We need a floor-mounted six-axis industrial arm for sheet-metal shops. It holds a sheet at the press brake, follows the bend, tends the machines around it and stacks the parts. We'd build 300 a year. Sales has already promised a data sheet: 55 kg payload including the gripper, 2,281 mm reach from the first axis to the wrist centre, and 756 kg for the arm. The load's centre can lie 150 mm ahead of the tool flange and 150 mm off its axis. From floor to tool, travels are ±180°, +135/−126°, +55/−230°, ±180°, ±120° and ±360°, at 150, 150, 150, 215, 190 and 280°/s. It should come back to a point within ±0.1 mm.

The tool face is ISO 9409-1-100-6-M8, and customers use M20 floor anchors. The foot, with its sockets, has to fit in 0.9 m by 1.2 m. Supply is 400 V; the control cabinet is a separate project. Tools need two 10 mm air lines and a 16-core signal cable at the wrist. Sheets swing close past the forearm, so no lines may hang outside between elbow and wrist. Expect 0 to 45 °C, IP40 for the body and IP54 for the wrist. If control fails at full speed and load, the first three axes must still be stopped mechanically. Replacing a stop after that is fine.

We're a machine builder with a foundry and a machining floor. We can't make precision reducers, servo motors or encoders ourselves, and 300 a year won't pay for permanent dies.

---

## What 55 kg at 2.3 m asks of each axis

The payload weighs 55 × 9.81 = 540 N. Stretched out level, with the load's offset turned outward, it hangs 2.51 m from J2 and 1.71 m from J3. The links' own weight adds an estimated 2,650 and 750 N m. With the head bent sideways, the load lies √(325² + 150²) = 358 mm from J4 and J5, which is 193 N m before the wrist's own weight.

| Axis | To hold, N m | Motor × ratio × efficiency, N m | Reducer, N m | Motor at full speed, rpm |
|---|---|---|---|---|
| J1 | none | 25 × 122.4 × 0.80 = 2,448 | 3,136 | 3,060 |
| J2 | 4,010 | 48 × 123 × 0.84 = 4,959 | 4,900 | 3,075 |
| J3 | 1,670 | 25 × 119.8 × 0.80 = 2,396 | 1,960 | 2,996 |
| J4 | 215 | 3.8 × 85.8 × 0.80 = 261 | 490 | 3,074 |
| J5 | 205 | 3.8 × 96 × 0.72 = 263 | 268 | 3,040 |
| J6 | 81 | 3.8 × 64 × 0.68 = 165 | 153 | 2,987 |

The large motors may run at 3,500 rpm and the small ones at 5,000. J2's brake holds 50 × 123 = 6,150 N m.

## One arm on one side, and no balancer

| Choice | Taken | Alternative | Why it loses |
|---|---|---|---|
| Lower arm | on one side of the turret | a fork round the forearm | J3 sweeps 285°, and the fork's cross-tie lies in its path |
| Elbow drive | motor at J3 | parallel link from the shoulder | its dead points come within 180° of travel |
| J2's weight | bare drive | spring or gas balancer | J2 holds 4,010 of 4,900 N m without it |
| Wrist drives | two motors across the wrist | motors behind the elbow, nested shafts | the shafts need the 35 mm way through J4 that seven lines fill |

The wrist motors weigh 7.8 kg at 1.115 m, which costs J3 85 N m. I accept that.

Reach is 130 + 800 + √(1,350² + 65²) = 2,281.6 mm: the shoulder's offset, the lower arm, and the forearm with its elbow offset.

## Turntable, shoulder and elbow

J1 and J3 have hollow cycloidal reducers, so the lines pass through their middles. Their motors stand 142 mm to the side, with a 32-tooth pinion on a 110-tooth gear. J2 has a solid reducer with its motor in line. That saves a gear stage, but the lines must loop round the joint.

J2's output is clamped to the lower arm by twelve M16 on Ø200. At about 130 kN each, which takes class 12.9, and a friction of 0.12, they carry 12 × 130 × 0.12 × 0.1 = 18.7 kN m, against a peak of 12.25. Spigots centre the reducers and diamond pins clock them.

The lower arm is a closed box, 242 mm wide and 149 mm deep at the waist, with 10 mm walls. The forearm tube is Ø184 with a 7 mm wall. The payload bends its root with 540 × 1.39 m = 750 N m, or 4.5 MPa on 166 cm³, so stiffness matters there, not strength. J4's main bearing carries about 580 N m of tilt and is rated for 1,764.

## A wrist with one cheek

The J5 and J6 motors lie side by side across the wrist, and 15 mm belts run to the J5 axis. J5 has a hollow strain wave reducer. J6's cross shaft passes through it to a mitre pair in the head. J6 therefore turns when J5 does, and the controller must correct for that.

The cross shaft's bearings have both inner rings pressed on, and one outer ring pressed into a steel hub. They have C4 clearance, because the presses and the heat use up part of it.

A single cheek bends sideways when J4 is at 90°. Two ribs under the belt cover and a gusset at its root hold the sag to an estimated 0.25 mm.

## Sixteen lines past four joints

Sixteen lines pass J1, twelve go on to the lower arm, eleven pass J3 and seven pass J4. Rubber grips them on both sides of J1 to J4. J1 and J4 have 1.1 m between grips, so 180° of turn gives about 165°/m of twist; the lines are rated for 180. J2's loop runs in Ø54 conduit on the side away from the lower arm. No line passes J5.

## Stops that bend before the castings

At full speed and load J1 carries an estimated 2.8 kJ. A Ø36 steel pin meets a swinging lever, which lets the axis pass 180° each way. The pin yields at about 36³/6 × 700 MPa = 5.4 kN m, so 30° of bend (0.52 rad) takes 2.8 kJ. On J2 a soft steel fork bends, and on J3 a soft steel dog. All three are changed after such a blow.

## Patterns and plate for 300 a year

| Pieces | Material | Process |
|---|---|---|
| Base, turntable, turret, lower arm, elbow housing | ductile iron | sand cast, milled |
| Forearm tube, wrist body, head, belt cover | aluminium A356 | sand cast, milled or turned |
| Collar, J4 motor flange, head lid, nose ring | aluminium 6061-T6 | turned |
| Pinions, centre gears | 16MnCr5 | hobbed, case hardened |
| Tool flange, cross shaft, stop pin | 42CrMo4 | turned |
| Sleeves, spacer, bearing hub | C45 | turned |
| J5 and J6 pulleys | aluminium 6061-T6 | toothed bar, turned |
| Shoulder and elbow stops | S355 | laser-cut, milled or drilled |
| Flat covers | aluminium 5052-H32 | laser-cut |
| Connector plate, motor plates | S235 | laser-cut, tapped |

Patterns pay at 300 a year. Welded boxes would need stress relief and the same milling. The castings have 1.2° of draft, and generally 3 mm of stock on their main seats. Ahead of the elbow they are aluminium, because weight there loads J2 and J3 most.

Reducers, motors with brakes and encoders, belts, mitre gears, bearings and seals are bought.

## Building and servicing

The turret is built up with its turntable and J1 reducer, then lowered onto the base. The J1 motor, J2 drive and lower arm follow. Wrist, tube and elbow are joined on a bench and hung on the arm as one. The wrist's lines go in with the tube; the rest of the harness follows once the arm is together, with each axis at mid-range as its clamps close.

A hatch in the tube gives access to the J4 motor's plugs. That motor comes out forward with the wrist.

## Check against the brief

- **Payload with its offsets:** met statically; J2 has 18 % in hand and J3 15 %.
- **Reach:** met, 2,281 mm.
- **Travels:** met axis by axis, but not in every combination. Near the ends of J2 the forearm or J3 motor can meet the base or floor, so I require exclusion zones round both in the controller.
- **Speeds:** within every motor's limit, but duty is to be tested. Lifting the stretched load at full speed takes 4,010 × 2.62 / 0.84 = 12.5 kW from J2's 7.5 kW motor, which it can give only for a short time, so its mean load over a working cycle has to be worked out.
- **±0.1 mm:** to be tested. J1's tooth play of 0.2 mm at 110 mm radius, behind 35.61:1, is already 0.13 mm in all at the flange. Before release, the return to a point must be measured with the arm stretched out, and the gears cut with less play if it strays past ±0.1 mm.
- **756 kg:** missed. The links add up to an estimated 831 kg, 10 % over. Before their patterns are made, the five iron castings, still at full weight in the model, must shed the 75 kg between them, and how thin their walls can go has to be worked out against the ±0.1 mm and the stops' blows. If that falls short, will you correct the data sheet to the weight reached?
- **Foot:** met, about 790 by 1,022 mm with the sockets, and eight Ø22 holes for M20 anchors.
- **Tool face:** met for the six M8 on Ø100, the Ø63 recess, the Ø8 dowel and the Ø125 rim, though the recess's depth of 7 mm is still to be checked against the standard. A rim of Ø132 would be 7 mm too wide for a tool that centres on the outside. The gauge for J6's zero is made to suit the rim: its two pins stand 71.5 mm apart, and the flange's reaches 13.5 mm further in than the nose's.
- **400 V supply:** met by the motors' rating.
- **Air and signals at the wrist:** met, with two 10 mm bulkheads and a 17-pole socket on the wrist's side.
- **No lines outside the forearm:** met in the tube and wrist, missed at the elbow. Its shell leaves its lines open on one side, where the J3 motor's lead bows out 137 mm from the arm's middle, past the motor's end at 115 mm. It must be tied in closer or covered. J2's loop stays outside at the shoulder.
- **IP40, IP54, 0 to 45 °C:** to be tested. The wrist's side and belt covers still need gaskets, and the motors' derating above the usual 40 °C is to be worked out.
- **Mechanical stops:** fitted on J1 to J3, full-speed blow to be tested. Pin, fork and dog take 2.8, 2.9 and 0.9 kJ. What J2 and J3 carry, and the push of motors still driving, must be worked out first, and any stop that falls short strengthened. J4 to J6 have only the controller's limits.
- **300 a year without dies:** met: all nine castings are sand cast.

design.py (build123d, millimetres) builds the pieces and their assembly, and ends with product, the parts list, where each made piece names the folder of its shop programs. Part 1 of 5:

FILE: design.py
"""Six-axis industrial arm, 55 kg payload, 2281 mm reach. The robot faces -x; its lower arm is on the -y side."""

import functools
import math
from collections import namedtuple

from build123d import *


# ---- Axes and pose
SHOULDER_OUT, SHOULDER_HEIGHT = 130, 850
ARM_LENGTH, ELBOW_OFFSET, FOREARM_LENGTH, FLANGE_OUT = 800, 65, 1350, 175
ARM_LEAN, FOREARM_RISE = 18, 15  # degrees back from upright, and up from level
RANGES = {"J1": (-180, 180), "J2": (-126, 135), "J3": (-230, 55), "J4": (-180, 180), "J5": (-120, 120), "J6": (-360, 360)}

# ---- Materials and shop practice
IRON, CAST_ALU, ALU, SHEET_ALU, RUBBER, NYLON = "ductile iron", "aluminium A356", "aluminium 6061-T6", "aluminium 5052-H32", "rubber NBR", "PA6"
C45, ALLOY_STEEL, GEAR_STEEL, S235, S355 = "steel C45", "alloy steel 42CrMo4", "case-hardening steel 16MnCr5", "mild steel S235", "structural steel S355"
DRAFT, STOCK, SPOT, LEAD_IN = 1.2, 3, 2, 0.8  # SPOT: the depth of a spot face
CAST_EDGE = 3
FIT, LARGE_FIT = 0.04, 0.1  # the play of a spigot, under and over 130 across
PITCH = {3: 0.5, 4: 0.7, 5: 0.8, 6: 1, 8: 1.25, 10: 1.5, 12: 1.75, 16: 2, 20: 2.5}
TAP_DRILL = {3: 2.5, 4: 3.3, 5: 4.2, 6: 5, 8: 6.8, 10: 8.5, 12: 10.2, 16: 14, 20: 17.5}
CLEARANCE = {3: 3.4, 4: 4.5, 5: 5.5, 6: 6.6, 8: 9, 10: 11, 12: 13.5, 16: 17.5}
COUNTERBORE = {4: 8, 5: 10, 6: 11, 8: 15, 10: 18, 12: 20, 16: 26}
CAP_HEAD = {3: (5.5, 2.5), 4: (7, 3), 5: (8.5, 4), 6: (10, 5), 8: (13, 6), 10: (16, 8), 12: (18, 10), 16: (24, 14)}  # ISO 4762: head, key
SUNK_HEAD = 2.24  # ISO 10642, times d
KEYS = {16: (5, 3, 2.3), 17: (5, 3, 2.3), 35: (10, 5, 3.3), 38: (10, 5, 3.3)}  # DIN 6885: width, depth in shaft, in hub
PLUG, PLUG_PITCH, PLUG_LENGTH = 10, 1, 8  # DIN 906
CORD, RING_GROOVE = 2, (3, 1.5)  # O-rings on flat faces: the groove's width and depth
WASHER = (8.4, 16, 1.6)  # ISO 7089 M8
LARGE_PIN, SMALL_PIN = (12, 24), (6, 14)  # diamond pins, which clock every reducer's case and output
DIAMOND_GRIP, DIAMOND_PLAY = 0.02, 0.05  # a diamond pin's shank is over size (p6), so that it can't turn, and its head under size
DIAMOND_LAND, DIAMOND_FLANK = {12: 2, 6: 1}, 30  # the width of the head's lands, and the angle of its flanks
ZERO_HOLE = (6, 9)  # one on each side of an axis: a gauge with two pins enters both only at the axis's zero

Bolts = namedtuple("Bolts", "m pcd count start", defaults=[0])
Taps = namedtuple("Taps", "plane m depth points drill fine", defaults=[None, None])
Holes = namedtuple("Holes", "plane d depth points")

# ---- Servo motors with brake and absolute encoder
Motor = namedtuple("Motor", "frame notch flange stator brake encoder cap pilot spigot bolts shaft collar reach socket")
LARGE = Motor(192, 38, 18, 200, 55, 40, 110, 180, 4, Bolts(12, 215, 4, 45), 38, 10, 80, 40)
MEDIUM = Motor(180, 34, 18, 155, 55, 32, 100, 114.3, 3, Bolts(12, 200, 4, 45), 35, 8, 58, 40)
SMALL = Motor(80, 16, 8, 110, 35, 30, 66, 70, 3, Bolts(5, 90, 4, 45), 16, 10, 38, 20)
ENCODER_FOOT, MOTOR_THREAD = 10, (20, 23.5)  # tapped and drilled depth for the M12 screws: blind, toward the grease
MOTOR_RINGS = {MEDIUM: 124, LARGE: 184}
OUTLETS = {"J1": 0, "J2": -90, "J3": -90, "J4": -30, "J5": 90, "J6": 90}  # of the angled plugs, from the motor's rear

# ---- Reducers: z = 0 on the motor side of the case's flange, the output toward +z
Reducer = namedtuple("Reducer", "od pilot back flange nose front out face bore case_bolts out_bolts")
R1 = Reducer(440, 370, 10, 25, 370, 75, 330, 85, 138, Bolts(12, 410, 18), Bolts(16, 280, 12))
R2 = Reducer(325, 280, 59, 28, 280, 66, 250, 78, 62, Bolts(12, 304, 16, 11.25), Bolts(16, 200, 12, 15))
R3 = Reducer(344, 280, 10, 25, 280, 75, 260, 85, 138, Bolts(12, 316, 8, 22.5), Bolts(12, 220, 10))
R4 = Reducer(222, 182, 8, 20, 182, 46, 160, 60, 76, Bolts(8, 204, 8, 22.5), Bolts(10, 128, 8, 22.5))
R5 = Reducer(170, 120, 8, 12, 142, 34, 120, 54, 60, Bolts(5, 158, 12, 15), Bolts(8, 86, 10, 18))
R6 = Reducer(138, 108, 15, 12, 110, 43, 96, 50, 30, Bolts(5, 125, 8, 22.5), Bolts(6, 80, 6, 15))
RATIOS = {"J1": 35.61, "J2": 123, "J3": 34.86, "J4": 32.54, "J5": 80, "J6": 80}
OUTPUT_RINGS = {R1: 250, R2: 170, R3: 186}  # inside the bolt circles
PILOT_DEPTH, INPUT_RACE, J4_OUT_SUNK = 20, 3, 11
GREASE_WAYS = Bolts(12, 164, 3, 60)  # through the outputs of J1 and J3

# ---- Gears and belts. J3 has the gears, sleeve and seal of J1
Gear = namedtuple("Gear", "module teeth width")
J1_PINION, J1_GEAR, J4_PINION, J4_GEAR = Gear(2, 32, 28), Gear(2, 110, 24), Gear(1.5, 22, 18), Gear(1.5, 58, 15)
BACKLASH = 0.1
J1_CENTRES = J1_GEAR.module * (J1_GEAR.teeth + J1_PINION.teeth) / 2
J4_CENTRES = J4_GEAR.module * (J4_GEAR.teeth + J4_PINION.teeth) / 2
J1_GEAR_Z, J1_GEAR_BORE, J1_GEAR_BOLTS, J1_HUB_BORE = 352, 104, Bolts(6, 122, 6), 94
J4_GEAR_X, J4_GEAR_BORE, J4_GEAR_BOLTS, J4_HUB_BORE = -851, 54, Bolts(4, 66, 6), 50
J1_PINION_HUB, J1_PINION_LENGTH, J4_PINION_HUB, J4_PINION_LENGTH = 50, 51, 27, 29
GEAR_SPIGOT, J4_GEAR_SUNK = 3, 5
MITRE, MITRE_TOE, MITRE_MOUNT, MITRE_HUB = Gear(2, 24, 10), 18, 40, 34
BELT_PITCH, BELT_WIDTH, BELT_THICK, PITCH_LINE = 5, 15, 1.8, 0.57  # HTD 5M
GROOVE_R, GROOVE_DEPTH, GROOVE_FLARE, GROOVE_TIP_R = 1.6, 2.16, 6, 0.48
MOTOR_TEETH, J5_TEETH, J6_TEETH = 40, 48, 32
J5_BELT_Y, J6_BELT_Y = 116, 137  # a belt that runs against its flange still clears the other drive by 3

# ---- Base
PLATE, PLATE_CLIP, PLATE_Z, PLATE_TOP = 788, 56, 17, 46
FOOT_PAD = [(366, 322), (320, 290), (306, 250), (392, 250), (392, 335)]  # half of a foot, which runs round its corner
ANCHOR, ANCHOR_D, BASE_DOWEL, BASE_DOWEL_D = (352, 278), 22, 320, 12  # M20 anchors
LIFTING_EYE, LIFTING_SEAT_D = (20, 286), 42  # thread and place, for four DIN 580 eye bolts
DRUM_R, DRUM_TOP, DRUM_CROWN, BASE_WALL = 361, 192, 200, 11
NOTCHES, NOTCH_WIDTH, NOTCH_FLOOR, NOTCH_FROM = 24, 32, 183, 285
GUSSET, GUSSET_ANGLE, GUSSET_THICK = [(340, 25), (457, 25), (416, 136), (385, 160), (340, 179)], 31, 16
NECK_R, NECK_BAND_R, NECK_FLARE_R, NECK_FROM, NECK_BAND_Z, NECK_TOP, NECK_BORE_R = 207, 213, 226, 212, 260, 287, 192
NECK_PLUGS, NECK_PLUG_Z, NECK_POCKET = (-70, -171), 235, (34, 18, 202)  # the pocket's length, width and floor
NECK_FLAT, DRUM_ARROW_AT = (176, 208, 34), (44, 108)  # the flat's angle, radius and width
J1_GUTTER, J1_DRAIN_R = (56, 118, 3), 108  # the grease leaves under the reducer, by the neck's plugs
J1_FOOT_Z, J1_FLOOR_Z, J1_SPIGOT = 245, 220, 6
BOX_END, BOX_HALF, BOX_TOP, BOX_WINDOW, BOX_WINDOW_Z = 490, 130, 190, (200, 110), 107
PANEL, PANEL_THICK, PANEL_SCREWS = (244, 150), 4, [(y, z) for y in (-112, 112) for z in (-55, 0, 55)]
SLEEVE1, SLEEVE4 = (90, 80, 180, 0.08), (48, 42, 127, 0.06)  # outside, bore, length, interference
SLEEVE1_Z, SLEEVE4_SEAT, J4_SPIGOT = 222, 16, 3
EARTH_BOSS_D, BASE_EARTH = 22, (455, 86, 66)
CLAMP_RIB, RIB_THICK, CLAMP_RIB_X, CLAMP_RIB_Z = 120, 14, 250, 166  # it takes the twist of J1 off the sockets
BOX_PORT_X, BOX_PORT_Z = 350, 120  # a cast partition with a grommet shuts the connector box off from the drum
BOTTOM_D, BOTTOM_THICK, BOTTOM_SCREWS = 744, 3, Bolts(6, 726, 8, 22.5)  # the cover under the drum

# ---- J1 stop: the pads take a knock at teaching speed; at full speed the pin bends by about 30 degrees, takes 2.8 kJ, and is then changed
STOP_PIN_OUT, STOP_PIN_D, STOP_PIN_LENGTH, STOP_PIN_COLLAR, STOP_PIN_FLATS = 290, 36, 119, 22, 32
# The thick spigot bears on the iron with 225 MPa while the pin bends; its groove lies where the pressure changes sides
STOP_SPIGOT_D, STOP_PIN_SPIGOT, STOP_PIN_FILLET = 60, 48, 5
STOP_PIN_GROOVE, STOP_PIN_SCREW = (54, 11, 26), (10, 25)  # the groove's diameter, width and height
STOP_PIN_WELL, STOP_PIN_WELL_ANGLE = 46, 45  # in the drum's crown: over it the pin drops out of its seat
STOP_SEAT_Z, STOP_PIVOT_X, STOP_SWING = 196, 400, 21
BLOCK_FRONT, BLOCK_HALF, BLOCK_REAR, BLOCK_STEP = -86, 96, 28, 20  # the step is the foot's, beyond the horns
BLOCK_FLOOR, BLOCK_HEIGHT, CAP_THICK = 40, 66, 10
BLOCK_SCREWS, BLOCK_DOWELS, BLOCK_DOWEL = [(-70, 80), (-70, -80), (-38, 62), (-38, -62)], [(-66, -28), (-66, 28)], (16, 32)
LEVER_LENGTH, LEVER_WIDTH, LEVER_THICK, LEVER_BORE, PIVOT_LENGTH = 145, 36, 25, 16, 50
LEVER_PAD, LEVER_PAD_AT = (60, 24, 12), 70

# ---- Stops of J2 and J3: steel pieces on the lower arm, which meet the lugs just past each range. They spring back from a knock at teaching speed.
# At full speed and load they bend before any casting or lug gives, and are then changed
OVERRUN, STOP_SCREW = 0.6, 10
# J2: a fork, whose prongs bend at 7 kN m (60 to 90 kN at the lug) and take 2.9 kJ in 13 degrees of the axis
FORK_STOP_Y, FORK_STOP_THICK, PRONG_AT, PRONG_TIP_R = -284, 15, 192, 10  # PRONG_AT: how far from J2 a tip meets the lug's flank
PRONG_ROOT, PRONG_WIDTH, PRONG_FILLET, BRIDGE_HEIGHT, BRIDGE_CLIP = (74, 292), 66, 20, 84, 40
BRIDGE_SCREWS, BRIDGE_DOWELS, BRIDGE_DOWEL, BRIDGE_PAD = [(-30, 0), (30, 0)], [(-68, 0), (68, 0)], (20, 40), (184, 44, 37)  # the pad's length, width and depth
# J3: a dog in a pocket, whose neck bends at 2.1 kN m (60 kN at the lug) and takes 0.9 kJ in 5 degrees of the axis
DOG_R, DOG_THICK, DOG_SEAT_Y, DOG_HEIGHT = 176, 25, -312, 94
DOG_FOOT, DOG_NECK, DOG_HEAD, DOG_FILLET, DOG_SCREWS = (128, 25), 28, (54, 27), 6, [(-52, 0), (52, 0)]  # widths and heights
DOG_POCKET, DOG_POCKET_FROM, DOG_POCKET_PLAY, DOG_WALL, DOG_BOSS = 54, 168, 0.1, 14, (24, 34)  # the dog slides outward in it, and lifts out past the elbow's ring
LUG_DOWEL, DOWEL_GRIP = (12, 30), 0.03  # hardened, as are the fork's; they are open at one end, so the castings are reamed under size to grip them
DOWEL_PLAY = 0.05  # lug and fork slip over their dowels, which are both round, to share a blow

# ---- Turntable
TABLE_R, TABLE_FOOT, TABLE_SEAT, TABLE_TOP, TABLE_SKIRT_R = 250, 289, 330, 355, 226
DOME_R, DOME_TOP, GEAR_ROOM_R, GEAR_ROOM_TOP, PINION_ROOM_R = 184, 400, 171, 389, 44
J1_MOTOR_Z, J1_PAD, MOTOR_BOSS = 408, (186, 188), (26, 30)  # the bosses under a motor's screws: across, deep
TABLE_DOWELS, DOWEL_D, DOWEL_DEPTH = [(0, -236), (0, 236)], 12, 15
TABLE_PLUGS = [(-130, 0), (-20, 130), (-20, -130)]
SEAL1 = (90, 110, 10)

# ---- Turret
CHEEK_FACE, CHEEK_BACK, CHEEK_R, CHEEK_EDGE, TURRET_WALL = -265, -116, 204, 6, 11
CHEEK_FRONT = [(-262, 600), (-243, 420)]
CHEEK_REAR = [(129, 345), (190, 484), (196, 525), (192, 566), (150, 725)]
CHEEK_FACET = [(-240, -265, 505), (-150, -265, 355), (-240, -186, 355)]
SHELL_R, SHELL_RING_R, SHELL_RING_TOP, SHELL_GAP = 255, 190, 385, 100
SHELL_ROWS = [(340, -243, -257), (430, -243, -257), (520, -249, -259), (610, -264, -267), (700, -289, -281), (790, -322, -302)]  # height; front at the cheek and in the middle
SHELL_SIDE = [(-360, 345), (270, 345), (270, 388), (-215, 785), (-360, 785)]
SHELL_RIM = [(CHEEK_BACK, 784), (-86, 772), (-46, 722), (50, 622), (146, 572), (260, 520)]
SHELL_BEAD, REST_PAD = ((-230, -100, 500), 24), (150, 150)  # the pad, for the rating plate
FRONT_LUG, FRONT_LUG_TOP, FRONT_LUG_RISE = [(-348, 18), (-348, -18), (-222, -134), (-222, 134)], 402, 10
J2_SEAT_Y, J2_RECESS_D, J2_ROOM_Y, J2_MOTOR_Y = -212, 356, -132, -112
J2_BARREL_D, J2_BOLT_RING = 300, 38
TURRET_WINDOW, TURRET_WINDOW_D, TURRET_WINDOW_DEPTH = (-74, 548), 104, 50
TURRET_BOSS, TURRET_BOSS_SIZE = (-76, 471), (72, 40, 6)
LUG_AT, LUG_SCREWS, LUG_DOWELS = (-130, 660), [(-21, -1), (21, -1)], [(-39, 2), (39, 2)]
LUG_THICK, LUG_SUNK, LUG_HALF, LUG_FOOT = 15, 9, 51, -21
LUG_OUTLINE = [(-LUG_HALF, 20), (-LUG_HALF, -12), (-34, LUG_FOOT), (34, LUG_FOOT), (LUG_HALF, -12), (LUG_HALF, 20)]
J2_PLUGS = [(0, 120), (0, -120)]
CLAMP_AT, CLAMP_R, CLAMP_WIDTH, CLAMP_SCREWS = (20, 665), 33, 24, [(-48, 0), (48, 0)]
CONDUIT_CLAMP_AT = (6, -14, 810)  # on a rib behind the cheek

# ---- Lower arm: origin on J2, z toward J3
ARM_INNER, ARM_CROWN, ARM_END, ARM_BOW, ARM_WALL = -285, -460, -379, 26, 10
HUB_R, WAIST_HALF, FACET_Y, ARM_EDGE = 169, 121, -428, 5
SKIRT_R, SKIRT_WALL, SKIRT_Y = 166, 8, -254
HUB_SEAT_Y, HUB_WEB_Y, HUB_LEDGE_Y, HUB_RECESS_R, HUB_POCKET_R = -290, -318, -356, 156, 132
HUB_SLOT, HUB_NOTCH, HUB_NOTCH_Y = (110, 44), 80, -329  # the harness passes under the elbow's cover in the notch
HUB_PLUGS = {R2: [(-34, 0), (0, 0), (34, 0)], R3: [(-72, 0), (72, 0)]}  # a key reaches the J2 motor's end screw through the middle one
HUB_WELLS, SLEEVE3_Y = {R2: (50, 9), R3: (83, 6)}, -315  # radius and depth of the grease's way to the plugs
COVER_D, COVER_THICK, COVER_BOLTS = 298, 4, Bolts(4, 282, 4, 72)
ARM_BOSSES, ARM_BOSS_SIZE, ARM_BOSS_Y = (290, 520), (60, 46), -470
ARM_PORT, ARM_PORT_Y, ARM_PORT_D, ARM_PORT_BOSS, ARM_EARTH = (56, 500), -300, 60, (100, 20), (52, -40)  # the harness enters beyond the cheek's reach
ARM_FEED_PAD, ARM_FEED_PAD_AT = (26, 40, 3), (-10, -56)  # inside the wall: the port's ring is fed through it from the elbow stop's pocket
ARM_ZERO_PAD = (44, 24, 174)  # width, depth, height from J2
ARM_LUG_ANGLE, ARM_LUG, ARM_LUG_THICK, ARM_LUG_HOLE = 202, [(155, -46), (232, -10), (232, 10), (155, 46)], 18, (206, 22)
ARM_ZERO_BOSS, ARROW_AT, ARROW = (34, 12, -356), (52, 222), [(-16, -15), (20, 0), (-16, 15)]
SHOULDER_BRACKET = [(92, 0), (140, 0), (140, 40), (150, 46), (150, 62), (122, 62), (122, 46), (112, 16), (92, 12)]
ELBOW_BRACKET = [(40, 0), (136, 0), (136, 50), (148, 56), (148, 76), (118, 76), (112, 50), (40, 14)]
BRACKET_THICK, BRACKET_SCREWS, BRACKET_ANGLES = 20, (106, 124), (22, -27)
SECOND_BRACKET = 180 - 2 * BRACKET_ANGLES[0]  # the shoulder has two, mirrored about the arm

# ---- Elbow housing: origin on J3, the forearm toward -x
ELBOW_R, ELBOW_RING_Y, ELBOW_WALL = 184, -215, 9
ELBOW_NOSE_R, ELBOW_NOSE_FROM, ELBOW_FRONT, ELBOW_FRONT_WALL = 118, -276, -300, 24
ELBOW_ROWS = [  # x, the side toward the lower arm, top, bottom, the radius of the shoulders
    (-276, -114, 178, -49, 106), (-230, -150, 180, -79, 94), (-184, -180, 181, -106, 72), (-138, -195, 183, -133, 50), (-92, -198, 184, -158, 32), (-46, -198, 185, -172, 20), (0, -198, 185, -176, 16)]
ELBOW_OPENING = [(-258, 150), (-250, 40), (-196, -30), (-110, -84), (0, -114), (140, -120), (260, -120)]  # the open side
ELBOW_LIP, ELBOW_CREASE = 7, 6  # the flat side cuts the shoulders that deep
J3_SEAT_Y, J3_RING_THICK, J3_ROOM_R, J3_PAD_THICK = -205, 33, 120, 30  # the gear case
J3_DOME_Y, J3_ROOM_Y, J3_MOTOR_Y = (J3_SEAT_Y + z - TABLE_SEAT for z in (DOME_TOP, GEAR_ROOM_TOP, J1_MOTOR_Z))
ELBOW_PLUGS, ELBOW_CLAMP_AT = [(-92, 0), (0, 96), (0, -96)], (-150, -44, 10)
JUNCTION, JUNCTION_AT, JUNCTION_SCREWS = (40, 54, 32), (-112, -70, -138), [(-12, -14), (12, -14)]  # of the J4 motor's leads
ELBOW_ARROW_AT, ELBOW_PLAQUE = (-203, 12, 34), (26, 30, 4)  # the plaque, between the arrows, is for the axis's number
ELBOW_WINDOW, ELBOW_WINDOW_D, ELBOW_WINDOW_ANGLE = (-232, -148, 50), 80, 36
ELBOW_LUGS, ELBOW_LUG = (153, 198), (179, 199, 56, -244)  # angles; from, to, width, y
ELBOW_STUD, ELBOW_STUD_D = (-222, -50, 195), 26
ELBOW_PAD, ELBOW_PAD_AT = (38, 100, 5), (-278, 121)  # for a dress-pack clamp
FRONT_VENTS, VENT_PLUG = Bolts(6, 110, 8, 22.5), (10, 2, 10)  # they hold the casting on the mill, and are then plugged: head, its height, shank
TUBE_BOLTS, TUBE_SPIGOT_D, TUBE_SPIGOT = Bolts(10, 168, 8, 22.5), 140, 6

# ---- Forearm tube and collar: x from J3, along the J4 axis
TUBE_R, TUBE_WALL, TUBE_FLANGE_R, TUBE_FLANGE_TO, TUBE_END = 92, 7, 100, -318, -828
TUBE_MOUTH = [(92, -738), (102, -748), (104, -786), (130, -800)]
TUBE_NECK_R, TUBE_SHOULDER, TUBE_MOUTH_R = 113.5, -803, 110
TUBE_BOSSES, TUBE_BOSS_SIZE, TUBE_RIB = (-432, -614), (50, 28, 112), (70, 16, 106)  # the rib runs out ahead of the front boss
BELLY_R, BELLY_OUT, BELLY_WALL, BELLY_FROM, BELLY_RAMP = 91.4, 22, 5.4, -636, 70
J4_MOTOR_ANGLE = 216  # seen from the wrist: below the far side
HATCH_X, HATCH_ANGLE, HATCH_OPENING = -687, 14, (70, 92, 20)  # over the J4 motor's plugs, on the belly's far side
HATCH, HATCH_ARC, HATCH_THICK, HATCH_BOSS = 98, 80, 2, (12, 10)  # the cover's length, angle and thickness, which its gasket shares
HATCH_SCREWS, GASKET_SQUEEZE = [(x, angle) for x in (-42.5, 42.5) for angle in (-22, 22)], 0.3
COLLAR_BOLTS, FLANGE4_SCREWS = Bolts(8, 244, 10, 18), Bolts(5, 244, 2, 72)
COLLAR_DOWELS, COLLAR_DOWEL_D, COLLAR_DOWEL_DEPTH = Bolts(6, 244, 2), 6, 9
FLANGE4_R, FLANGE4_RIM, FLANGE4_THICK, FLANGE4_SPIGOT_D, SEAL4 = 133, 10, 19, 223, (48, 62, 7)
COLLAR_R, COLLAR_LIP_R, COLLAR_LIP, COLLAR_FRONT, J4_SEAT_X = 130, 134, -919, -942, -888
COLLAR_PLUG_X, COLLAR_PLUG_ANGLES = -852, (288, 108)  # the grease goes in below and out above
LINER4, LINER4_X, LINER4_GRIP = (38, 1.5, 300), -642, 0.2  # outside, wall, length: it guides the wrist's lines past the motor and through the sleeve

# ---- Wrist body: origin at the wrist centre
WRIST_REAR, WRIST_FLANGE_R, WRIST_FLANGE_FROM, WRIST_NECK_R, WRIST_WALL, WRIST_REAR_WALL = 405, 100, 384, 92, 8, 36
WRIST_BOX_X, WRIST_BOX_R, WRIST_BOX_HALF, WRIST_NEAR, WRIST_FAR = 235, 109, 98, -96, 104
WRIST_BOX_CORNER, FORK_HALF = 45, 84
FORK_R, FORK_INNER, FORK_BOSS_Y, J5_SEAT_Y, FORK_BORE_D = 93, 85, 74, 92, 172
FORK_GUSSET = [(73, 86), (140, 45), (190, 20), (190, 86)]  # just outside the sweep of the head's nose
FORK_RIB, FORK_RIB_AT, FORK_RIB_ANGLE, FORK_RIB_SIDE = (166, 12), (60, 58), 8.5, [(-32, 118), (10, 136), (60, 150), (150, 150)]  # under the belt cover
J5_MOTOR_X, J6_MOTOR_X, MOTOR_WINDOW = 190, 280, (178, 88)  # belts of 600 and 740
MOTOR_PLATE, MOTOR_PLATE_CLIP, MOTOR_PLATE_THICK, MOTOR_PLATE_SLOT = (82, 126), (20, 29), 6, 4
MOTOR_PLATE_SCREWS = [(x, z) for x in (-11, 11) for z in (-54, 54)]
SIDE_COVER_THICK, SIDE_SCREWS = 4, [(WRIST_BOX_X + x, z) for x in (-66, 66) for z in (-70, 70)]
SIDE_AIR, SIDE_SOCKET = [(198, -58), (272, -58)], (235, -66)
BELT_COVER_TOP, BELT_COVER_WALL, BELT_COVER_SLOPE, BELT_COVER_SEAT = 162, 5, 17, 10  # its raw faces clear all that it covers by 3
BELT_COVER_SCREWS, BELT_COVER_NOTCH = [(-76, 0), (100, 76), (100, -76), (235, 69), (235, -69)], 14

# ---- Head: origin at the wrist centre
HEAD_R, HEAD_NEAR, HEAD_FAR, HEAD_SIDE_R, HEAD_REAR_FLAT, HEAD_BACK, HEAD_ROOM_R = 90, -92, 72, 82, 80, 86, 78
HEAD_HEEL, HEAD_HEEL_R, HEAD_HEEL_TAPER = [(0, 85, 88), (-42, 84, 86), (-86, 82, 84), (-94.5, 79, 81)], 18, 7  # y, back, half the height
HEAD_NOSE_R, J6_SEAT_X, HEAD_WEB_Y, HEAD_OPENING_D, HEAD_BORE_D = 76, -100, 29.5, 104, 146
HEAD_PLUGS = [(-20, 14), (-20, -14)]
HEAD_BUMP, HEAD_BUMP_AT, HEAD_TAB, HEAD_TAB_AT = (36, 30), (-62, 70, 88), (14, 18, 3), (83, 42)  # on top of the nose (x, from, to), and on the heel
NOSE_POCKET, NOSE_POCKET_X, NOSE_POCKET_ANGLES = (9, 3), -91, (135, 168, 180)
HEAD_BORE_DEPTH, SHAFT_HOLE_D = 16, 27
LID_D, LID_THICK, LID_SPIGOT, LID_BOLTS, LID_BOSS_D, LID_BOSS = 128, 5, 8, Bolts(4, 116, 4, 45), 50, 17
NOSE_RING = [(75, 0), (75, 12), (72, 14), (72, 24), (65, 27), (65, 49)]
NOSE_RING_STEP, NOSE_SCREWS_AT = 20, 36
TOOL_D, TOOL_THICK, TOOL_SUNK, TOOL_DOWEL_DEPTH = 125, 25, 12, 12
TOOL_BOLTS, TOOL_RECESS, TOOL_DOWEL, TOOL_RELIEF = Bolts(8, 100, 6), (63, 7), (8, 0, 50), (88, 1.5)  # ISO 9409-1-100-6-M8
SHAFT_D, SHAFT_BODY_D, SHAFT_FROM, SHAFT_BODY_TO, SHAFT_TO = 17, 20, -87, 120, 148
BEARING_GRIP, JOURNAL_GRIP, BEARING_PLAY = 0.02, 0.01, 0.02  # every ring that turns under its load is pressed, steel on steel; only the outer ring in the lid slides
MESH_SHIM, PLAY_SHIM = (17, 24, 0.5), (25, 35, 0.5)  # DIN 988, picked by gauge before the shaft goes in
BEARING, SEAL5 = (17, 35, 10), (20, 30, 7)  # 6003-2RS C4: sealed and greased for life, as the belt room is dry, and with the wide inner clearance that two pressed rings need
SHAFT_KEYS, SHAFT_KEY_LENGTH, SPACER_D = (-30, 141), 12, 22
J5_HUB_BORE, J5_HUB_Y, J5_PULLEY_BOLTS, PULLEY_WIDTH, PULLEY_LIP = 42, 114, Bolts(4, 51, 4, 45), 19, 2
BEARING_HUB_FLANGE, J5_PULLEY_SUNK, J6_PULLEY_HUB = (60, 3), 6, 6  # the flange is that of the steel hub in the J5 pulley
J6_PULLEY_HUB_D, J6_PULLEY_LAND = 27, (21, 1)  # the land, across and high, bears on the inner ring alone

# ---- Harness: each line has its diameter, its lane in the round bundle, and its lane where the bundle lies flat
PORT_D, PORT_WALL, HARNESS_D, GROMMET_LIP, LINER_LENGTH = 80, 12, 66, (92, 3), 22
CONDUIT_D, CONDUIT_FLANGE, CONDUIT_SCREWS = 54, (96, 5, 66, 25), Bolts(5, 80, 4, 45)  # corrugated, NW 48; its flange and socket, across and high
INSERT_THICK, INSERT_SQUEEZE, GUIDE_WALL = 20, 0.5, 2
COUPLING, COUPLING_NUT, J4_LEADS = (48, 60), (56, 14), {"J4 power": (33, -75), "J4 encoder": (33, -100)}  # across and long; the leads pass beside it, at a radius and an angle
LINES = {
    "J5 power": (8, (8, 8.5), (15, 7.5)), "J5 encoder": (6, (0, 11.5), (-6.5, 8.5)), "J6 power": (8, (-8, 8.5), (-16, 7)), "J6 encoder": (6, (0, 2), (1.5, 8.5)),
    "air 1": (10, (10.5, -2.5), (25, 2)), "air 2": (10, (-10.5, -2.5), (-26, 3)), "tool": (8, (0, -9), (-6, -0.5)),
    "J4 power": (8, (-9, -13.5), (-19, -6.5)), "J4 encoder": (6, (-3, -20), (-10.5, -8)),
    "J3 power": (15, (10, -18), (7, -3.5)), "J3 encoder": (6, (19, -8.5), (19, -7.5)), "earth": (5, (17, 4.5), (33, 8)),
    "J2 power": (17, (-22.5, 7.5)), "J2 encoder": (6, (-9, 17.5)), "J1 power": (15, (-22, -11.5)), "J1 encoder": (6, (-11, -22.5)),
}
BUNDLES = {16: (-5, -5), 12: (3, -5.5), 11: (3, -5.5), 9: (0, 0), 7: (0, 0)}  # the middle of the first so many lines

# ---- Connector plate and board: places on the plate, seen from behind
Fitting = namedtuple("Fitting", "m pitch flats nut head bore")
SOCKET, AIR = Fitting(16, 1.5, 19, 4, 5, 12), Fitting(20, 1, 24, 5, 7, 10)  # an M12 socket, and a bulkhead for 10 mm tube
ENCODER_SOCKET = Fitting(20, 1.5, 26, 5, 20, 16)  # M23, so that the tool's lead can't go into it
FITTING_LENGTH = 12
MOTOR_SOCKET_AT, MOTOR_SOCKET_CUT, MOTOR_SOCKET_SCREWS = (-30, -30), (112, 35), [(x, y) for x in (-65, 65) for y in (-16, 16)]  # size 24B
ENCODER_SOCKET_AT, TOOL_SOCKET_AT, PANEL_AIR = (76, -38), (-16, 32), [(-82, 32), (-48, 32)]
BOARD, BOARD_THICK, BOARD_AT, BOARD_POST = (92, 60), 1.6, (48, 23), 10
BOARD_HOLES = [(x, y) for x in (-41, 41) for y in (-25, 25)]
BATTERY_AT, BATTERY_SCREWS, BATTERY_LEAD, BATTERY_LEAD_D = (64, 15), [(-28, 0), (28, 0)], (-12, -26), 6
BOARD_PLUGS = {**{f"J{k + 1}": (-22 + 22 * (k % 3), -17 + 15 * (k // 3)) for k in range(6)}, "controller": (-18, 18), "battery": (22, 18)}


# ---- Planes that look out of a face; z points away from the metal
def up(z, x=0, y=0):
    return Plane((x, y, z), (1, 0, 0), (0, 0, 1))


def down(z, x=0, y=0):
    return Plane((x, y, z), (1, 0, 0), (0, 0, -1))


def near(y, x=0, z=0):
    return Plane((x, y, z), (1, 0, 0), (0, -1, 0))


def far(y, x=0, z=0):
    return Plane((x, y, z), (1, 0, 0), (0, 1, 0))


def fore(x, y=0, z=0):
    return Plane((x, y, z), (0, -1, 0), (-1, 0, 0))


def aft(x, y=0, z=0):
    return Plane((x, y, z), (0, 1, 0), (1, 0, 0))


def polar(r, angle, centre=(0, 0)):
    return centre[0] + r * math.cos(math.radians(angle)), centre[1] + r * math.sin(math.radians(angle))


def ring(bolts):
    return [polar(bolts.pcd / 2, bolts.start + 360 * k / bolts.count) for k in range(bolts.count)]


def spigot(d):
    """The radius of a shaft that slides into a bore of that size."""
    return (d - (FIT if d < 130 else LARGE_FIT)) / 2


def moved(points, by):
    return [(x + by[0], y + by[1]) for x, y in points]


def flipped(points):
    """The same places, seen from the other side of the wall."""
    return [(x, -y) for x, y in points]


def swung(points, angle):
    return [tuple(Vector(p).rotate(Axis.Z, angle))[:2] for p in points]


def on(frame, plane, turn=0):
    return frame * plane.location * Rot(Z=turn)


def radial(plane, r, angle, height):
    """A plane that looks out of a round face about the plane's normal."""
    return Plane(plane.from_local_coords((*polar(r, angle), height)), plane.z_dir, plane.from_local_coords(polar(1, angle)) - plane.origin)


def pin_seat(plane, bolts, facing=False):
    """Midway between the first two screws, with x outward: in the plane, or in the face that lies against it."""
    mouth = plane.from_local_coords(polar(bolts.pcd / 2, bolts.start + 180 / bolts.count))
    return Plane(mouth, mouth - plane.origin, -plane.z_dir if facing else plane.z_dir)


def seats(plane, points=((0, 0),)):
    return [plane.location * Pos(x, y) for x, y in points]


def outline(points, radius=0):
    with BuildSketch() as sketch:
        turn = sum(a[0] * b[1] - a[1] * b[0] for a, b in zip(points, [*points[1:], points[0]]))
        Polygon(*(points if turn > 0 else points[::-1]), align=None)
        if radius:
            fillet(sketch.vertices(), radius)
    return sketch.face()


def rounded(width, height, radius, at=(0, 0)):
    return outline(moved([(-width / 2, -height / 2), (width / 2, -height / 2), (width / 2, height / 2), (-width / 2, height / 2)], at), radius)


def oval(length, width, at=(0, 0), angle=0):
    with BuildSketch() as sketch:
        with Locations(at):
            SlotOverall(length, width, rotation=angle)
    return sketch.face()


def prism(plane, face, height, draft=0):
    """The face raised from the plane (sunk, if the height is negative), leaning in by the draft."""
    face = face if face.normal_at().Z * height > 0 else -face
    way = plane.z_dir * height
    return Solid.extrude_taper(plane * face, way, draft) if draft else Solid.extrude(plane * face, way)


def boss(plane, face, height, draft, edge=CAST_EDGE):
    """A prism with its top edge rounded."""
    body = prism(plane, face, height, draft)
    return body.fillet(edge, body.faces().sort_by(Axis(plane.origin, plane.z_dir))[-1].edges())


def turned(plane, profile):
    """A profile of (radius, height) revolved about the plane's normal."""
    return plane * Solid.revolve(Plane.XZ * outline(profile), 360, Axis.Z)


def rod(plane, d, start, end, at=(0, 0)):
    return plane * (Pos(*at, min(start, end)) * Solid.make_cylinder(d / 2, abs(end - start)))


def slab(x0, x1, y0, y1, z0, z1):
    return Solid.make_box(x1 - x0, y1 - y0, z1 - z0, Plane((x0, y0, z0)))


def cut(*solids):
    add(list(solids), mode=Mode.SUBTRACT)


def sink(plane, points, profile):
    tool = turned(Plane.XY, profile)
    cut(*[place * tool for place in seats(plane, points)])


def bore(plane, d, depth, points=((0, 0),), lead=0, above=0):
    """A flat-bottomed hole, which also clears what stands above the plane."""
    mouth = [(d / 2, -lead), (d / 2 + lead, 0)] if lead else [(d / 2, 0)]
    sink(plane, points, [(0, -depth), (d / 2, -depth), *mouth, *([(d / 2 + lead, above)] if above else []), (0, above)])


def drilled(plane, d, depth, points):
    sink(plane, points, [(0, -depth - 0.3 * d), (d / 2, -depth), (d / 2, 0), (0, 0)])


def pin_hole(plane, pin, points=((0, 0),)):
    """For half of a dowel."""
    return Holes(plane, pin[0], pin[1] / 2 + 1, points)


def zero_hole(plane):
    return Holes(plane, *ZERO_HOLE, [(0, 0)])


def reamed(*groups):
    for group in groups:
        drilled(*group)


def tapped(*groups):
    """Threads to their depth; the tap drill goes three pitches further, unless its depth is given."""
    for plane, m, depth, points, drill, fine in groups:
        r, drill = (m - fine if fine else TAP_DRILL[m]) / 2, drill or depth + 3 * (fine or PITCH[m])
        sink(plane, points, [(0, -drill - 0.6 * r), (r, -drill), (r, -depth), (m / 2, -depth), (m / 2, 0), (0, 0)])


def plug_taps(plane, depth, points=((0, 0),), drill=None):
    return Taps(plane, PLUG, depth, points, drill, PLUG_PITCH)


def motor_taps(plane, motor):
    return Taps(plane, motor.bolts.m, MOTOR_THREAD[0], ring(motor.bolts), MOTOR_THREAD[1])


def ring_groove(plane, inside):
    """For an O-ring of that bore, which the mating face squeezes by a quarter."""
    r, (width, depth) = (inside + CORD) / 2, RING_GROOVE
    cut(turned(plane, [(r - width / 2, 0), (r + width / 2, 0), (r + width / 2, -depth), (r - width / 2, -depth)]))


def counterbored(plane, m, depth, head, points, above=0):
    sink(plane, points, [(0, -depth), (CLEARANCE[m] / 2, -depth), (CLEARANCE[m] / 2, -head), (COUNTERBORE[m] / 2, -head), (COUNTERBORE[m] / 2, above), (0, above)])


def countersunk(plane, m, depth, points):
    r, mouth = CLEARANCE[m] / 2, SUNK_HEAD * m / 2
    sink(plane, points, [(0, -depth), (r, -depth), (r, r - mouth), (mouth, 0), (0, 0)])


def stepped(plane, chain):
    """A turned bore: (radius, height) from its mouth inward."""
    sink(plane, [(0, 0)], [(0, 0), *chain, (0, chain[-1][1])])


def lead_in(d, depth, z=0, lead=LEAD_IN):
    return [(d / 2 + lead, z), (d / 2, z - lead), (d / 2, z - depth)]


def gable(plane, stock, half=150):
    """All beyond a raw end face, which falls away to both sides of the parting, for draft."""
    low = stock - half * math.tan(math.radians(DRAFT))
    return plane * prism(near(200), outline([(-half, low), (0, stock), (half, low), (half, stock + 20), (-half, stock + 20)]), 400)


def keyway(plane, d, start, end):
    width, _, rise = KEYS[d]
    cut(plane * slab(0, d / 2 + rise, -width / 2, width / 2, start, end))


def bush(outside, inside, length, lead=0.5, extra=0):
    r, b = outside / 2, inside / 2
    return [(b + lead, 0), (r - lead, 0), (r + extra, lead + extra), (r + extra, length - lead - extra), (r - lead, length), (b + lead, length), (b, length - lead), (b, lead)]


def belt_round(r0, r1, distance):
    """The outline round two circles, the first at the origin and the second on +x."""
    angle = 90 + math.degrees(math.asin((r1 - r0) / distance))
    with BuildSketch() as sketch:
        with BuildLine():
            ThreePointArc(polar(r0, angle), (-r0, 0), polar(r0, -angle))
            Line(polar(r0, -angle), polar(r1, -angle, (distance, 0)))
            ThreePointArc(polar(r1, -angle, (distance, 0)), (distance + r1, 0), polar(r1, angle, (distance, 0)))
            Line(polar(r1, angle, (distance, 0)), polar(r0, angle))
        make_face()
    return sketch.face()


def tangent_angle(point, r, side):
    """Where a line from the point touches a circle about the origin."""
    return math.degrees(math.atan2(point[1], point[0]) + side * math.acos(r / math.hypot(*point)))


# ================================================================ Base
CORNERS = [(sx, sy) for sx in (1, -1) for sy in (1, -1)]
FOOT_PADS = [[(sx * x, sy * y) for x, y in FOOT_PAD + [p[::-1] for p in FOOT_PAD[::-1]]] for sx, sy in CORNERS]
ANCHORS = [(sx * ANCHOR[k], sy * ANCHOR[1 - k]) for sx, sy in CORNERS for k in (0, 1)]
BASE_DOWELS = [(sx * BASE_DOWEL, sy * BASE_DOWEL) for sx, sy in CORNERS]
LIFTING_EYES = [(sx * LIFTING_EYE[1], sy * LIFTING_EYE[1]) for sx, sy in CORNERS]
STOP_PAD = (BLOCK_REAR + BLOCK_STEP - BLOCK_FRONT + 8, 2 * BLOCK_HALF + 8, 6, (STOP_PIVOT_X + (BLOCK_REAR + BLOCK_STEP + BLOCK_FRONT) / 2, 0))
BASE_CLAMP_SEAT = Plane((CLAMP_RIB_X, 0, CLAMP_RIB_Z), (0, 1, 0), (0, 0, -1))
NECK_SEATS, J1_DRAINS = [radial(Plane.XY, NECK_POCKET[2], a, NECK_PLUG_Z) for a in NECK_PLUGS], [polar(J1_DRAIN_R, a) for a in NECK_PLUGS]
DRAIN_D, DRAIN_LENGTH, DRAIN_DROP = PLUG - PLUG_PITCH, NECK_POCKET[2] - J1_DRAIN_R + 2, J1_FOOT_Z - NECK_PLUG_Z
BOTTOM_SEAT, PIN_WELL_AT = down(PLATE_Z + SPOT), polar(STOP_PIN_OUT, STOP_PIN_WELL_ANGLE)
BOX_FACE, STOP_SEAT, BASE_EARTH_SEAT = aft(BOX_END, 0, BOX_WINDOW_Z), up(STOP_SEAT_Z, STOP_PIVOT_X), aft(*BASE_EARTH)


def arrows(at, angle=0):
    """A pair of raised arrows, which show the ways that an axis turns."""
    return [outline(swung([(side * (at[0] + x), at[1] + z) for x, z in ARROW], angle)) for side in (1, -1)]

def neck_flat():
    angle, r, width = NECK_FLAT
    return Rot(Z=angle) * rounded(30, width + 4, 9, (r + 15, 0))


@functools.cache
def base_skin():
    lean = math.tan(math.radians(DRAFT))
    with BuildPart() as skin:
        with BuildSketch(up(PLATE_Z)) as plate:
            Rectangle(PLATE, PLATE)
            chamfer(plate.vertices(), PLATE_CLIP)
        extrude(amount=PLATE_TOP - PLATE_Z, taper=DRAFT)
        fillet(skin.faces().sort_by(Axis.Z)[-1].edges(), 3)
        add([prism(up(PLATE_Z), outline(pad, 6), -PLATE_Z - STOCK, 3) for pad in FOOT_PADS])
        add(turned(Plane.XY, [(0, PLATE_Z), (DRUM_R + 5, PLATE_Z), (DRUM_R + 5, PLATE_TOP), (DRUM_R, PLATE_TOP + 5), (DRUM_R - 140 * lean, DRUM_TOP - 3),
                              (DRUM_R - 6, DRUM_TOP), (NECK_FLARE_R, DRUM_CROWN), (NECK_BAND_R + 5, DRUM_CROWN + 6), (NECK_BAND_R + 2, NECK_FROM),
                              (NECK_BAND_R + 2 - 78 * lean, NECK_TOP + STOCK), (0, NECK_TOP + STOCK)]))
        notch = prism(up(DRUM_CROWN + 1), rounded(100, NOTCH_WIDTH, 10, (NOTCH_FROM + 50, 0)), NOTCH_FLOOR - DRUM_CROWN - 1, 5)
        cut(*[Rot(Z=360 * k / NOTCHES) * notch for k in range(2, NOTCHES - 1)])
        cut(turned(up(NOTCH_FLOOR, *PIN_WELL_AT), [(0, 0), (STOP_PIN_WELL / 2, 0), (STOP_PIN_WELL / 2 + 2, 20), (0, 20)]))
        gusset = (prism(near(GUSSET_THICK), outline(GUSSET, 8), 2 * GUSSET_THICK) & prism(up(PLATE_Z), rounded(300, GUSSET_THICK, 0, (400, 0)), 170, DRAFT)).solid()
        gusset = gusset.fillet(CAST_EDGE, [e for e in gusset.edges() if abs(e.center().Y) > 1])
        add([Rot(Z=90 * k + side * GUSSET_ANGLE) * gusset for k in range(4) for side in (1, -1)])
        add(boss(up(PLATE_Z), rounded(BOX_END + 5 - 300, 2 * BOX_HALF + 6, 8, ((BOX_END + 5 + 300) / 2, 0)), BOX_TOP - PLATE_Z, DRAFT))
        add(prism(up(NOTCH_FLOOR), rounded(*STOP_PAD), STOP_SEAT_Z + STOCK - NOTCH_FLOOR, DRAFT))
        cut(turned(Plane.XY, [(0, J1_FOOT_Z + STOCK), (R1.out / 2 - STOCK, J1_FOOT_Z + STOCK), (R1.out / 2 - 2, J1_FOOT_Z + J1_SPIGOT), (NECK_BORE_R - 2, J1_FOOT_Z + J1_SPIGOT),
                              (NECK_BORE_R, NECK_TOP + 9), (0, NECK_TOP + 9)]))
    return skin.part


@functools.cache
def base_casting():
    inner, roof = DRUM_R - BASE_WALL, NOTCH_FLOOR - 7
    with BuildPart() as casting:
        add(base_skin())
        cut(turned(Plane.XY, [(0, 0), (inner, 0), (inner - 3, roof - 8), (inner - 11, roof), (NOTCH_FROM - 8, roof), (NOTCH_FROM - 24, DRUM_CROWN - 14), (NECK_BORE_R + 2, DRUM_CROWN - 12),
                              (NECK_BORE_R - 8, J1_FLOOR_Z), (SLEEVE1[0] / 2 - STOCK, J1_FLOOR_Z), (SLEEVE1[0] / 2 - STOCK, NECK_TOP), (0, NECK_TOP)]))
        cut(prism(BOX_FACE.offset(-16), rounded(2 * (BOX_HALF - BASE_WALL), 138, 10), -170), prism(BOX_FACE.offset(9), rounded(*BOX_WINDOW, 8), -30))
        add([slab(BOX_PORT_X - PORT_WALL / 2, BOX_PORT_X + PORT_WALL / 2, 5 - BOX_HALF, BOX_HALF - 5, PLATE_Z + 5, NOTCH_FLOOR), rod(up(roof), STOP_PIN_WELL + 20, 0, NOTCH_FLOOR - roof, PIN_WELL_AT)])
        add(rod(up(NOTCH_FLOOR), STOP_PIN_WELL + 20, 0, 8, PIN_WELL_AT) & base_skin())
        cut(rod(aft(BOX_PORT_X, 0, BOX_PORT_Z), PORT_D, -PORT_WALL, PORT_WALL))
        add(prism(BASE_EARTH_SEAT, oval(30 + EARTH_BOSS_D, EARTH_BOSS_D, (0, -15), 90), -20))
        add([prism(near(DRUM_R * -0.97), arrow, 20) & rod(Plane.XY, 2 * DRUM_R + 1, 0, DRUM_TOP) for arrow in arrows(DRUM_ARROW_AT)])
        cut(*[prism(seat, oval(*NECK_POCKET[:2], (NECK_POCKET[0] / 2 - NECK_POCKET[1] / 2, 0)), 20) for seat in NECK_SEATS])
        add(prism(BASE_CLAMP_SEAT, oval(CLAMP_RIB, RIB_THICK), CLAMP_RIB_Z - DRUM_TOP))
    return casting.part


BASE_TAPS = [Taps(BOX_FACE, 6, 11, PANEL_SCREWS), Taps(BOTTOM_SEAT, BOTTOM_SCREWS.m, 12, ring(BOTTOM_SCREWS)), Taps(BASE_EARTH_SEAT, 6, 12, [(0, 0)]), Taps(BASE_CLAMP_SEAT, 6, 12, CLAMP_SCREWS), *[plug_taps(seat, 11, drill=DRAIN_LENGTH) for seat in NECK_SEATS]]
STOP_TAPS, LIFTING_TAPS = Taps(STOP_SEAT, 12, 27, BLOCK_SCREWS), Taps(up(PLATE_TOP), LIFTING_EYE[0], PLATE_TOP - PLATE_Z + 5, LIFTING_EYES)
J1_OUT_PIN = pin_seat(down(J1_FOOT_Z), R1.out_bolts, True)
BASE_HOLES = [Holes(STOP_SEAT, BLOCK_DOWEL[0], 26, BLOCK_DOWELS), pin_hole(J1_OUT_PIN, LARGE_PIN), zero_hole(radial(Plane.XY, NECK_BAND_R + 1, 90, (NECK_BAND_Z + NECK_TOP) / 2))]


def make_base():
    with BuildPart() as base:
        add(base_casting())
        cut(slab(-500, 500, -500, 500, -9, 0), slab(BOX_END, 520, -200, 200, 0, 300), prism(up(STOP_SEAT_Z), rounded(*STOP_PAD), 9))
        cut(turned(Plane.XY, [(NECK_R, NECK_FROM), (NECK_FLARE_R, NECK_FROM), (NECK_FLARE_R, NECK_BAND_Z), (NECK_R, NECK_BAND_Z)]), rod(up(NECK_TOP), 500, 0, 9))
        bore(up(J1_FOOT_Z + J1_SPIGOT), R1.out, J1_SPIGOT, lead=LEAD_IN)
        bore(up(J1_FOOT_Z), SLEEVE1[0], J1_FOOT_Z - SLEEVE1_Z, lead=LEAD_IN)
        bore(down(PLATE_Z), BOTTOM_D + 2, SPOT)
        counterbored(down(J1_FLOOR_Z), R1.out_bolts.m, 30, SPOT, ring(R1.out_bolts))
        bore(up(PLATE_TOP), ANCHOR_D, PLATE_TOP, ANCHORS)
        bore(up(PLATE_TOP), 2 * ANCHOR_D, SPOT, ANCHORS)
        bore(up(PLATE_TOP), BASE_DOWEL_D, PLATE_TOP, BASE_DOWELS)
        bore(up(PLATE_TOP), LIFTING_SEAT_D, SPOT, LIFTING_EYES)
        inner, outer, depth = J1_GUTTER
        cut(turned(up(J1_FOOT_Z), [(inner, 0), (outer, 0), (outer, -depth), (inner, -depth)]), prism(up(NECK_TOP), neck_flat(), NECK_BAND_Z - NECK_TOP - 0.5))
        drilled(up(J1_FOOT_Z), DRAIN_D - 1, DRAIN_DROP, J1_DRAINS)
        reamed(*BASE_HOLES)
        ring_groove(up(J1_FOOT_Z), OUTPUT_RINGS[R1])
        tapped(STOP_TAPS, LIFTING_TAPS, *BASE_TAPS)
    return base.part


def make_bottom_cover():
    with BuildPart() as cover:
        add(rod(Plane.XY, BOTTOM_D, 0, BOTTOM_THICK))
        bore(up(BOTTOM_THICK), CLEARANCE[BOTTOM_SCREWS.m], BOTTOM_THICK, ring(BOTTOM_SCREWS))
    return cover.part


# ================================================================ Turntable and turret
J1_MOTOR_SEAT = up(J1_MOTOR_Z, J1_CENTRES)
TURRET_BOLTS = [p for p in ring(R1.case_bolts) if p[0] < 0 or abs(p[1]) > SHELL_GAP]
PAD_BOLTS = [p for p in ring(R1.case_bolts) if p not in TURRET_BOLTS]


@functools.cache
def turntable_skin():
    with BuildPart() as skin:
        add(turned(Plane.XY, [(0, TABLE_FOOT), (TABLE_R + 0.7, TABLE_FOOT), (TABLE_R - 0.7, TABLE_TOP + STOCK), (DOME_R + 1, TABLE_TOP + STOCK), (DOME_R, DOME_TOP - 6), (DOME_R - 6, DOME_TOP), (0, DOME_TOP)]))
        add(prism(up(TABLE_TOP, J1_CENTRES), rounded(*J1_PAD, 16), J1_MOTOR_Z + STOCK - TABLE_TOP, DRAFT))
        cut(turned(up(DOME_TOP), [(0, 0), (SEAL1[1] / 2 + 8, 0), (SEAL1[1] / 2 + 11, 15), (0, 15)]))
    return skin.part


@functools.cache
def turntable_casting():
    with BuildPart() as casting:
        add(turntable_skin())
        seat, pilot, port = TABLE_SEAT - STOCK, R1.pilot / 2 - STOCK, SLEEVE1[0] / 2 + 2
        cut(turned(Plane.XY, [(0, 280), (TABLE_SKIRT_R + 1, 280), (TABLE_SKIRT_R, seat), (pilot, seat), (pilot, TABLE_SEAT + R1.back + 2), (GEAR_ROOM_R, TABLE_TOP),
                              (GEAR_ROOM_R, GEAR_ROOM_TOP - 6), (GEAR_ROOM_R - 6, GEAR_ROOM_TOP), (port + 20, GEAR_ROOM_TOP), (port + 14, GEAR_ROOM_TOP - 5), (port, GEAR_ROOM_TOP - 5), (port, 420), (0, 420)]))
        add([rod(J1_MOTOR_SEAT, MOTOR_BOSS[0], -MOTOR_BOSS[1], -10, p) for p in ring(MEDIUM.bolts)])
        cut(rod(J1_MOTOR_SEAT, 2 * PINION_ROOM_R - 8, TABLE_SEAT - J1_MOTOR_Z, 9), rod(J1_MOTOR_SEAT, MEDIUM.pilot - 2 * STOCK, -12, 9))
    return casting.part


J1_MOTOR_TAPS = motor_taps(J1_MOTOR_SEAT, MEDIUM)
PAD_TAPS = Taps(down(TABLE_SEAT), 12, 24, PAD_BOLTS)
TABLE_PLUG_TAPS = plug_taps(up(DOME_TOP), 14, TABLE_PLUGS)
J1_CASE_PIN = pin_seat(down(TABLE_SEAT), R1.case_bolts)
TABLE_HOLES = [Holes(up(TABLE_TOP), DOWEL_D, DOWEL_DEPTH, TABLE_DOWELS), pin_hole(J1_CASE_PIN, LARGE_PIN), zero_hole(radial(Plane.XY, TABLE_R + 0.5, 90, TABLE_FOOT + 14))]


def make_turntable():
    with BuildPart() as table:
        add(turntable_casting())
        bore(down(TABLE_SEAT - STOCK), R1.od + 4, STOCK)
        bore(down(TABLE_SEAT), R1.pilot, R1.back + 1, lead=LEAD_IN)
        cut(slab(0, 300, -100, 100, J1_MOTOR_Z, 420), prism(up(TABLE_TOP), turret_footprint(), 9))
        bore(J1_MOTOR_SEAT, MEDIUM.pilot, 6, lead=LEAD_IN)
        ring_groove(J1_MOTOR_SEAT, MOTOR_RINGS[MEDIUM])
        bore(up(DOME_TOP), SEAL1[1], SEAL1[2], lead=LEAD_IN)
        bore(down(TABLE_SEAT), CLEARANCE[12], 30, TURRET_BOLTS)
        reamed(*TABLE_HOLES)
        tapped(J1_MOTOR_TAPS, PAD_TAPS, TABLE_PLUG_TAPS)
    return table.part


def turret_footprint():
    """The rim of the turntable that is faced for the turret: all but the dome and the motor's pad."""
    with BuildSketch() as sketch:
        Circle(TABLE_R + 25)
        Circle(DOME_R + 3, mode=Mode.SUBTRACT)
        Rectangle(300, J1_PAD[1] + 4, align=(Align.MIN, Align.CENTER), mode=Mode.SUBTRACT)
        fillet(sketch.vertices().filter_by(lambda v: abs(v.Y) > 1), 11)
    return sketch.face()


SHOULDER = (-SHOULDER_OUT, SHOULDER_HEIGHT)
J2_SEAT, J2_MOTOR_SEAT, LUG_SEAT = near(J2_SEAT_Y, *SHOULDER), far(J2_MOTOR_Y, *SHOULDER), near(CHEEK_FACE, *LUG_AT)
CLAMP_SEAT, CONDUIT_CLAMP_SEAT = far(CHEEK_BACK, *CLAMP_AT), Plane(CONDUIT_CLAMP_AT, (0, 0, 1), (1, 0, 0))


def cheek_outline():
    with BuildSketch() as sketch:
        with BuildLine():
            rear, front, foot = polar(CHEEK_R, 20, SHOULDER), polar(CHEEK_R, 202, SHOULDER), (CHEEK_FRONT[1][0], CHEEK_REAR[0][1])
            ThreePointArc(rear, polar(CHEEK_R, 90, SHOULDER), front)
            ThreePointArc(front, *CHEEK_FRONT)
            Polyline(CHEEK_FRONT[1], foot, *CHEEK_REAR[:2])
            ThreePointArc(*CHEEK_REAR[1:4])
            ThreePointArc(*CHEEK_REAR[3:], rear)
        make_face()
    return sketch.face()


def cheek_prism():
    """The cheek with its draft, drawn out to the parting at y = 0."""
    with BuildPart() as cheek:
        add(prism(near(0), cheek_outline(), -CHEEK_FACE, DRAFT))
        fillet([e for e in cheek.faces().sort_by(Axis.Y)[0].edges() if e.center().Z > TABLE_TOP], CHEEK_EDGE)
    return cheek.part


def shell_body(inset=0):
    """The drum round the J1 motor; its front sweeps up into the cheek."""
    r = SHELL_R - inset
    with BuildPart() as body:
        for z, front, middle in SHELL_ROWS:
            with BuildSketch(up(z)):
                with BuildLine():
                    root = (front + 14 + inset, -185)
                    Spline(root, (front + inset, CHEEK_BACK), (middle + inset, 0), polar(r, 120), tangents=[(-0.2, 1), polar(1, 30)])
                    ThreePointArc(polar(r, 120), (r, 0), polar(r, -60))
                    Line(polar(r, -60), root)
                make_face()
        loft()
    return body.part


def facet_plane():
    a, b, c = map(Vector, CHEEK_FACET)
    return Plane(a, z_dir=(c - a).cross(b - a))


@functools.cache
def turret_skin(back=CHEEK_BACK):
    with BuildPart() as skin:
        add(cheek_prism() & slab(-400, 400, -300, back, 300, 1100))
        cut(facet_plane() * slab(-200, 200, -200, 200, 0, 80))
        side = prism(near(0), outline(SHELL_SIDE), 270, DRAFT) + prism(near(0), outline(SHELL_SIDE), -270, DRAFT)
        add(side & shell_body())
        add(side & prism(far(SHELL_R - 20, 0, TABLE_TOP + REST_PAD[1] / 2), rounded(*REST_PAD, 10), 22, 3))
        fall = 140 * math.tan(math.radians(DRAFT))
        drawn = outline([(-140, TABLE_TOP - STOCK), (0, TABLE_TOP - STOCK - fall), (140, TABLE_TOP - STOCK), (140, FRONT_LUG_TOP - fall / 2), (0, FRONT_LUG_TOP + fall / 2), (-140, FRONT_LUG_TOP - fall / 2)])
        add(prism(up(TABLE_TOP - 9), outline(FRONT_LUG, 5), 70) & prism(aft(-400), drawn, 200))
        add(prism(up(FRONT_LUG_TOP - 2), outline(FRONT_LUG, 5), FRONT_LUG_RISE + 2, 62) & slab(-400, -240, -140, 140, 300, 500))
        add(shell_body(-2.5) & (Location(SHELL_BEAD[0], (-SHELL_BEAD[1], 0, 0)) * slab(-60, 40, 90, 290, 42, 49)))
        add(boss(near(CHEEK_FACE), oval(*TURRET_BOSS_SIZE[:2], TURRET_BOSS), TURRET_BOSS_SIZE[2], 20))
    return skin.part
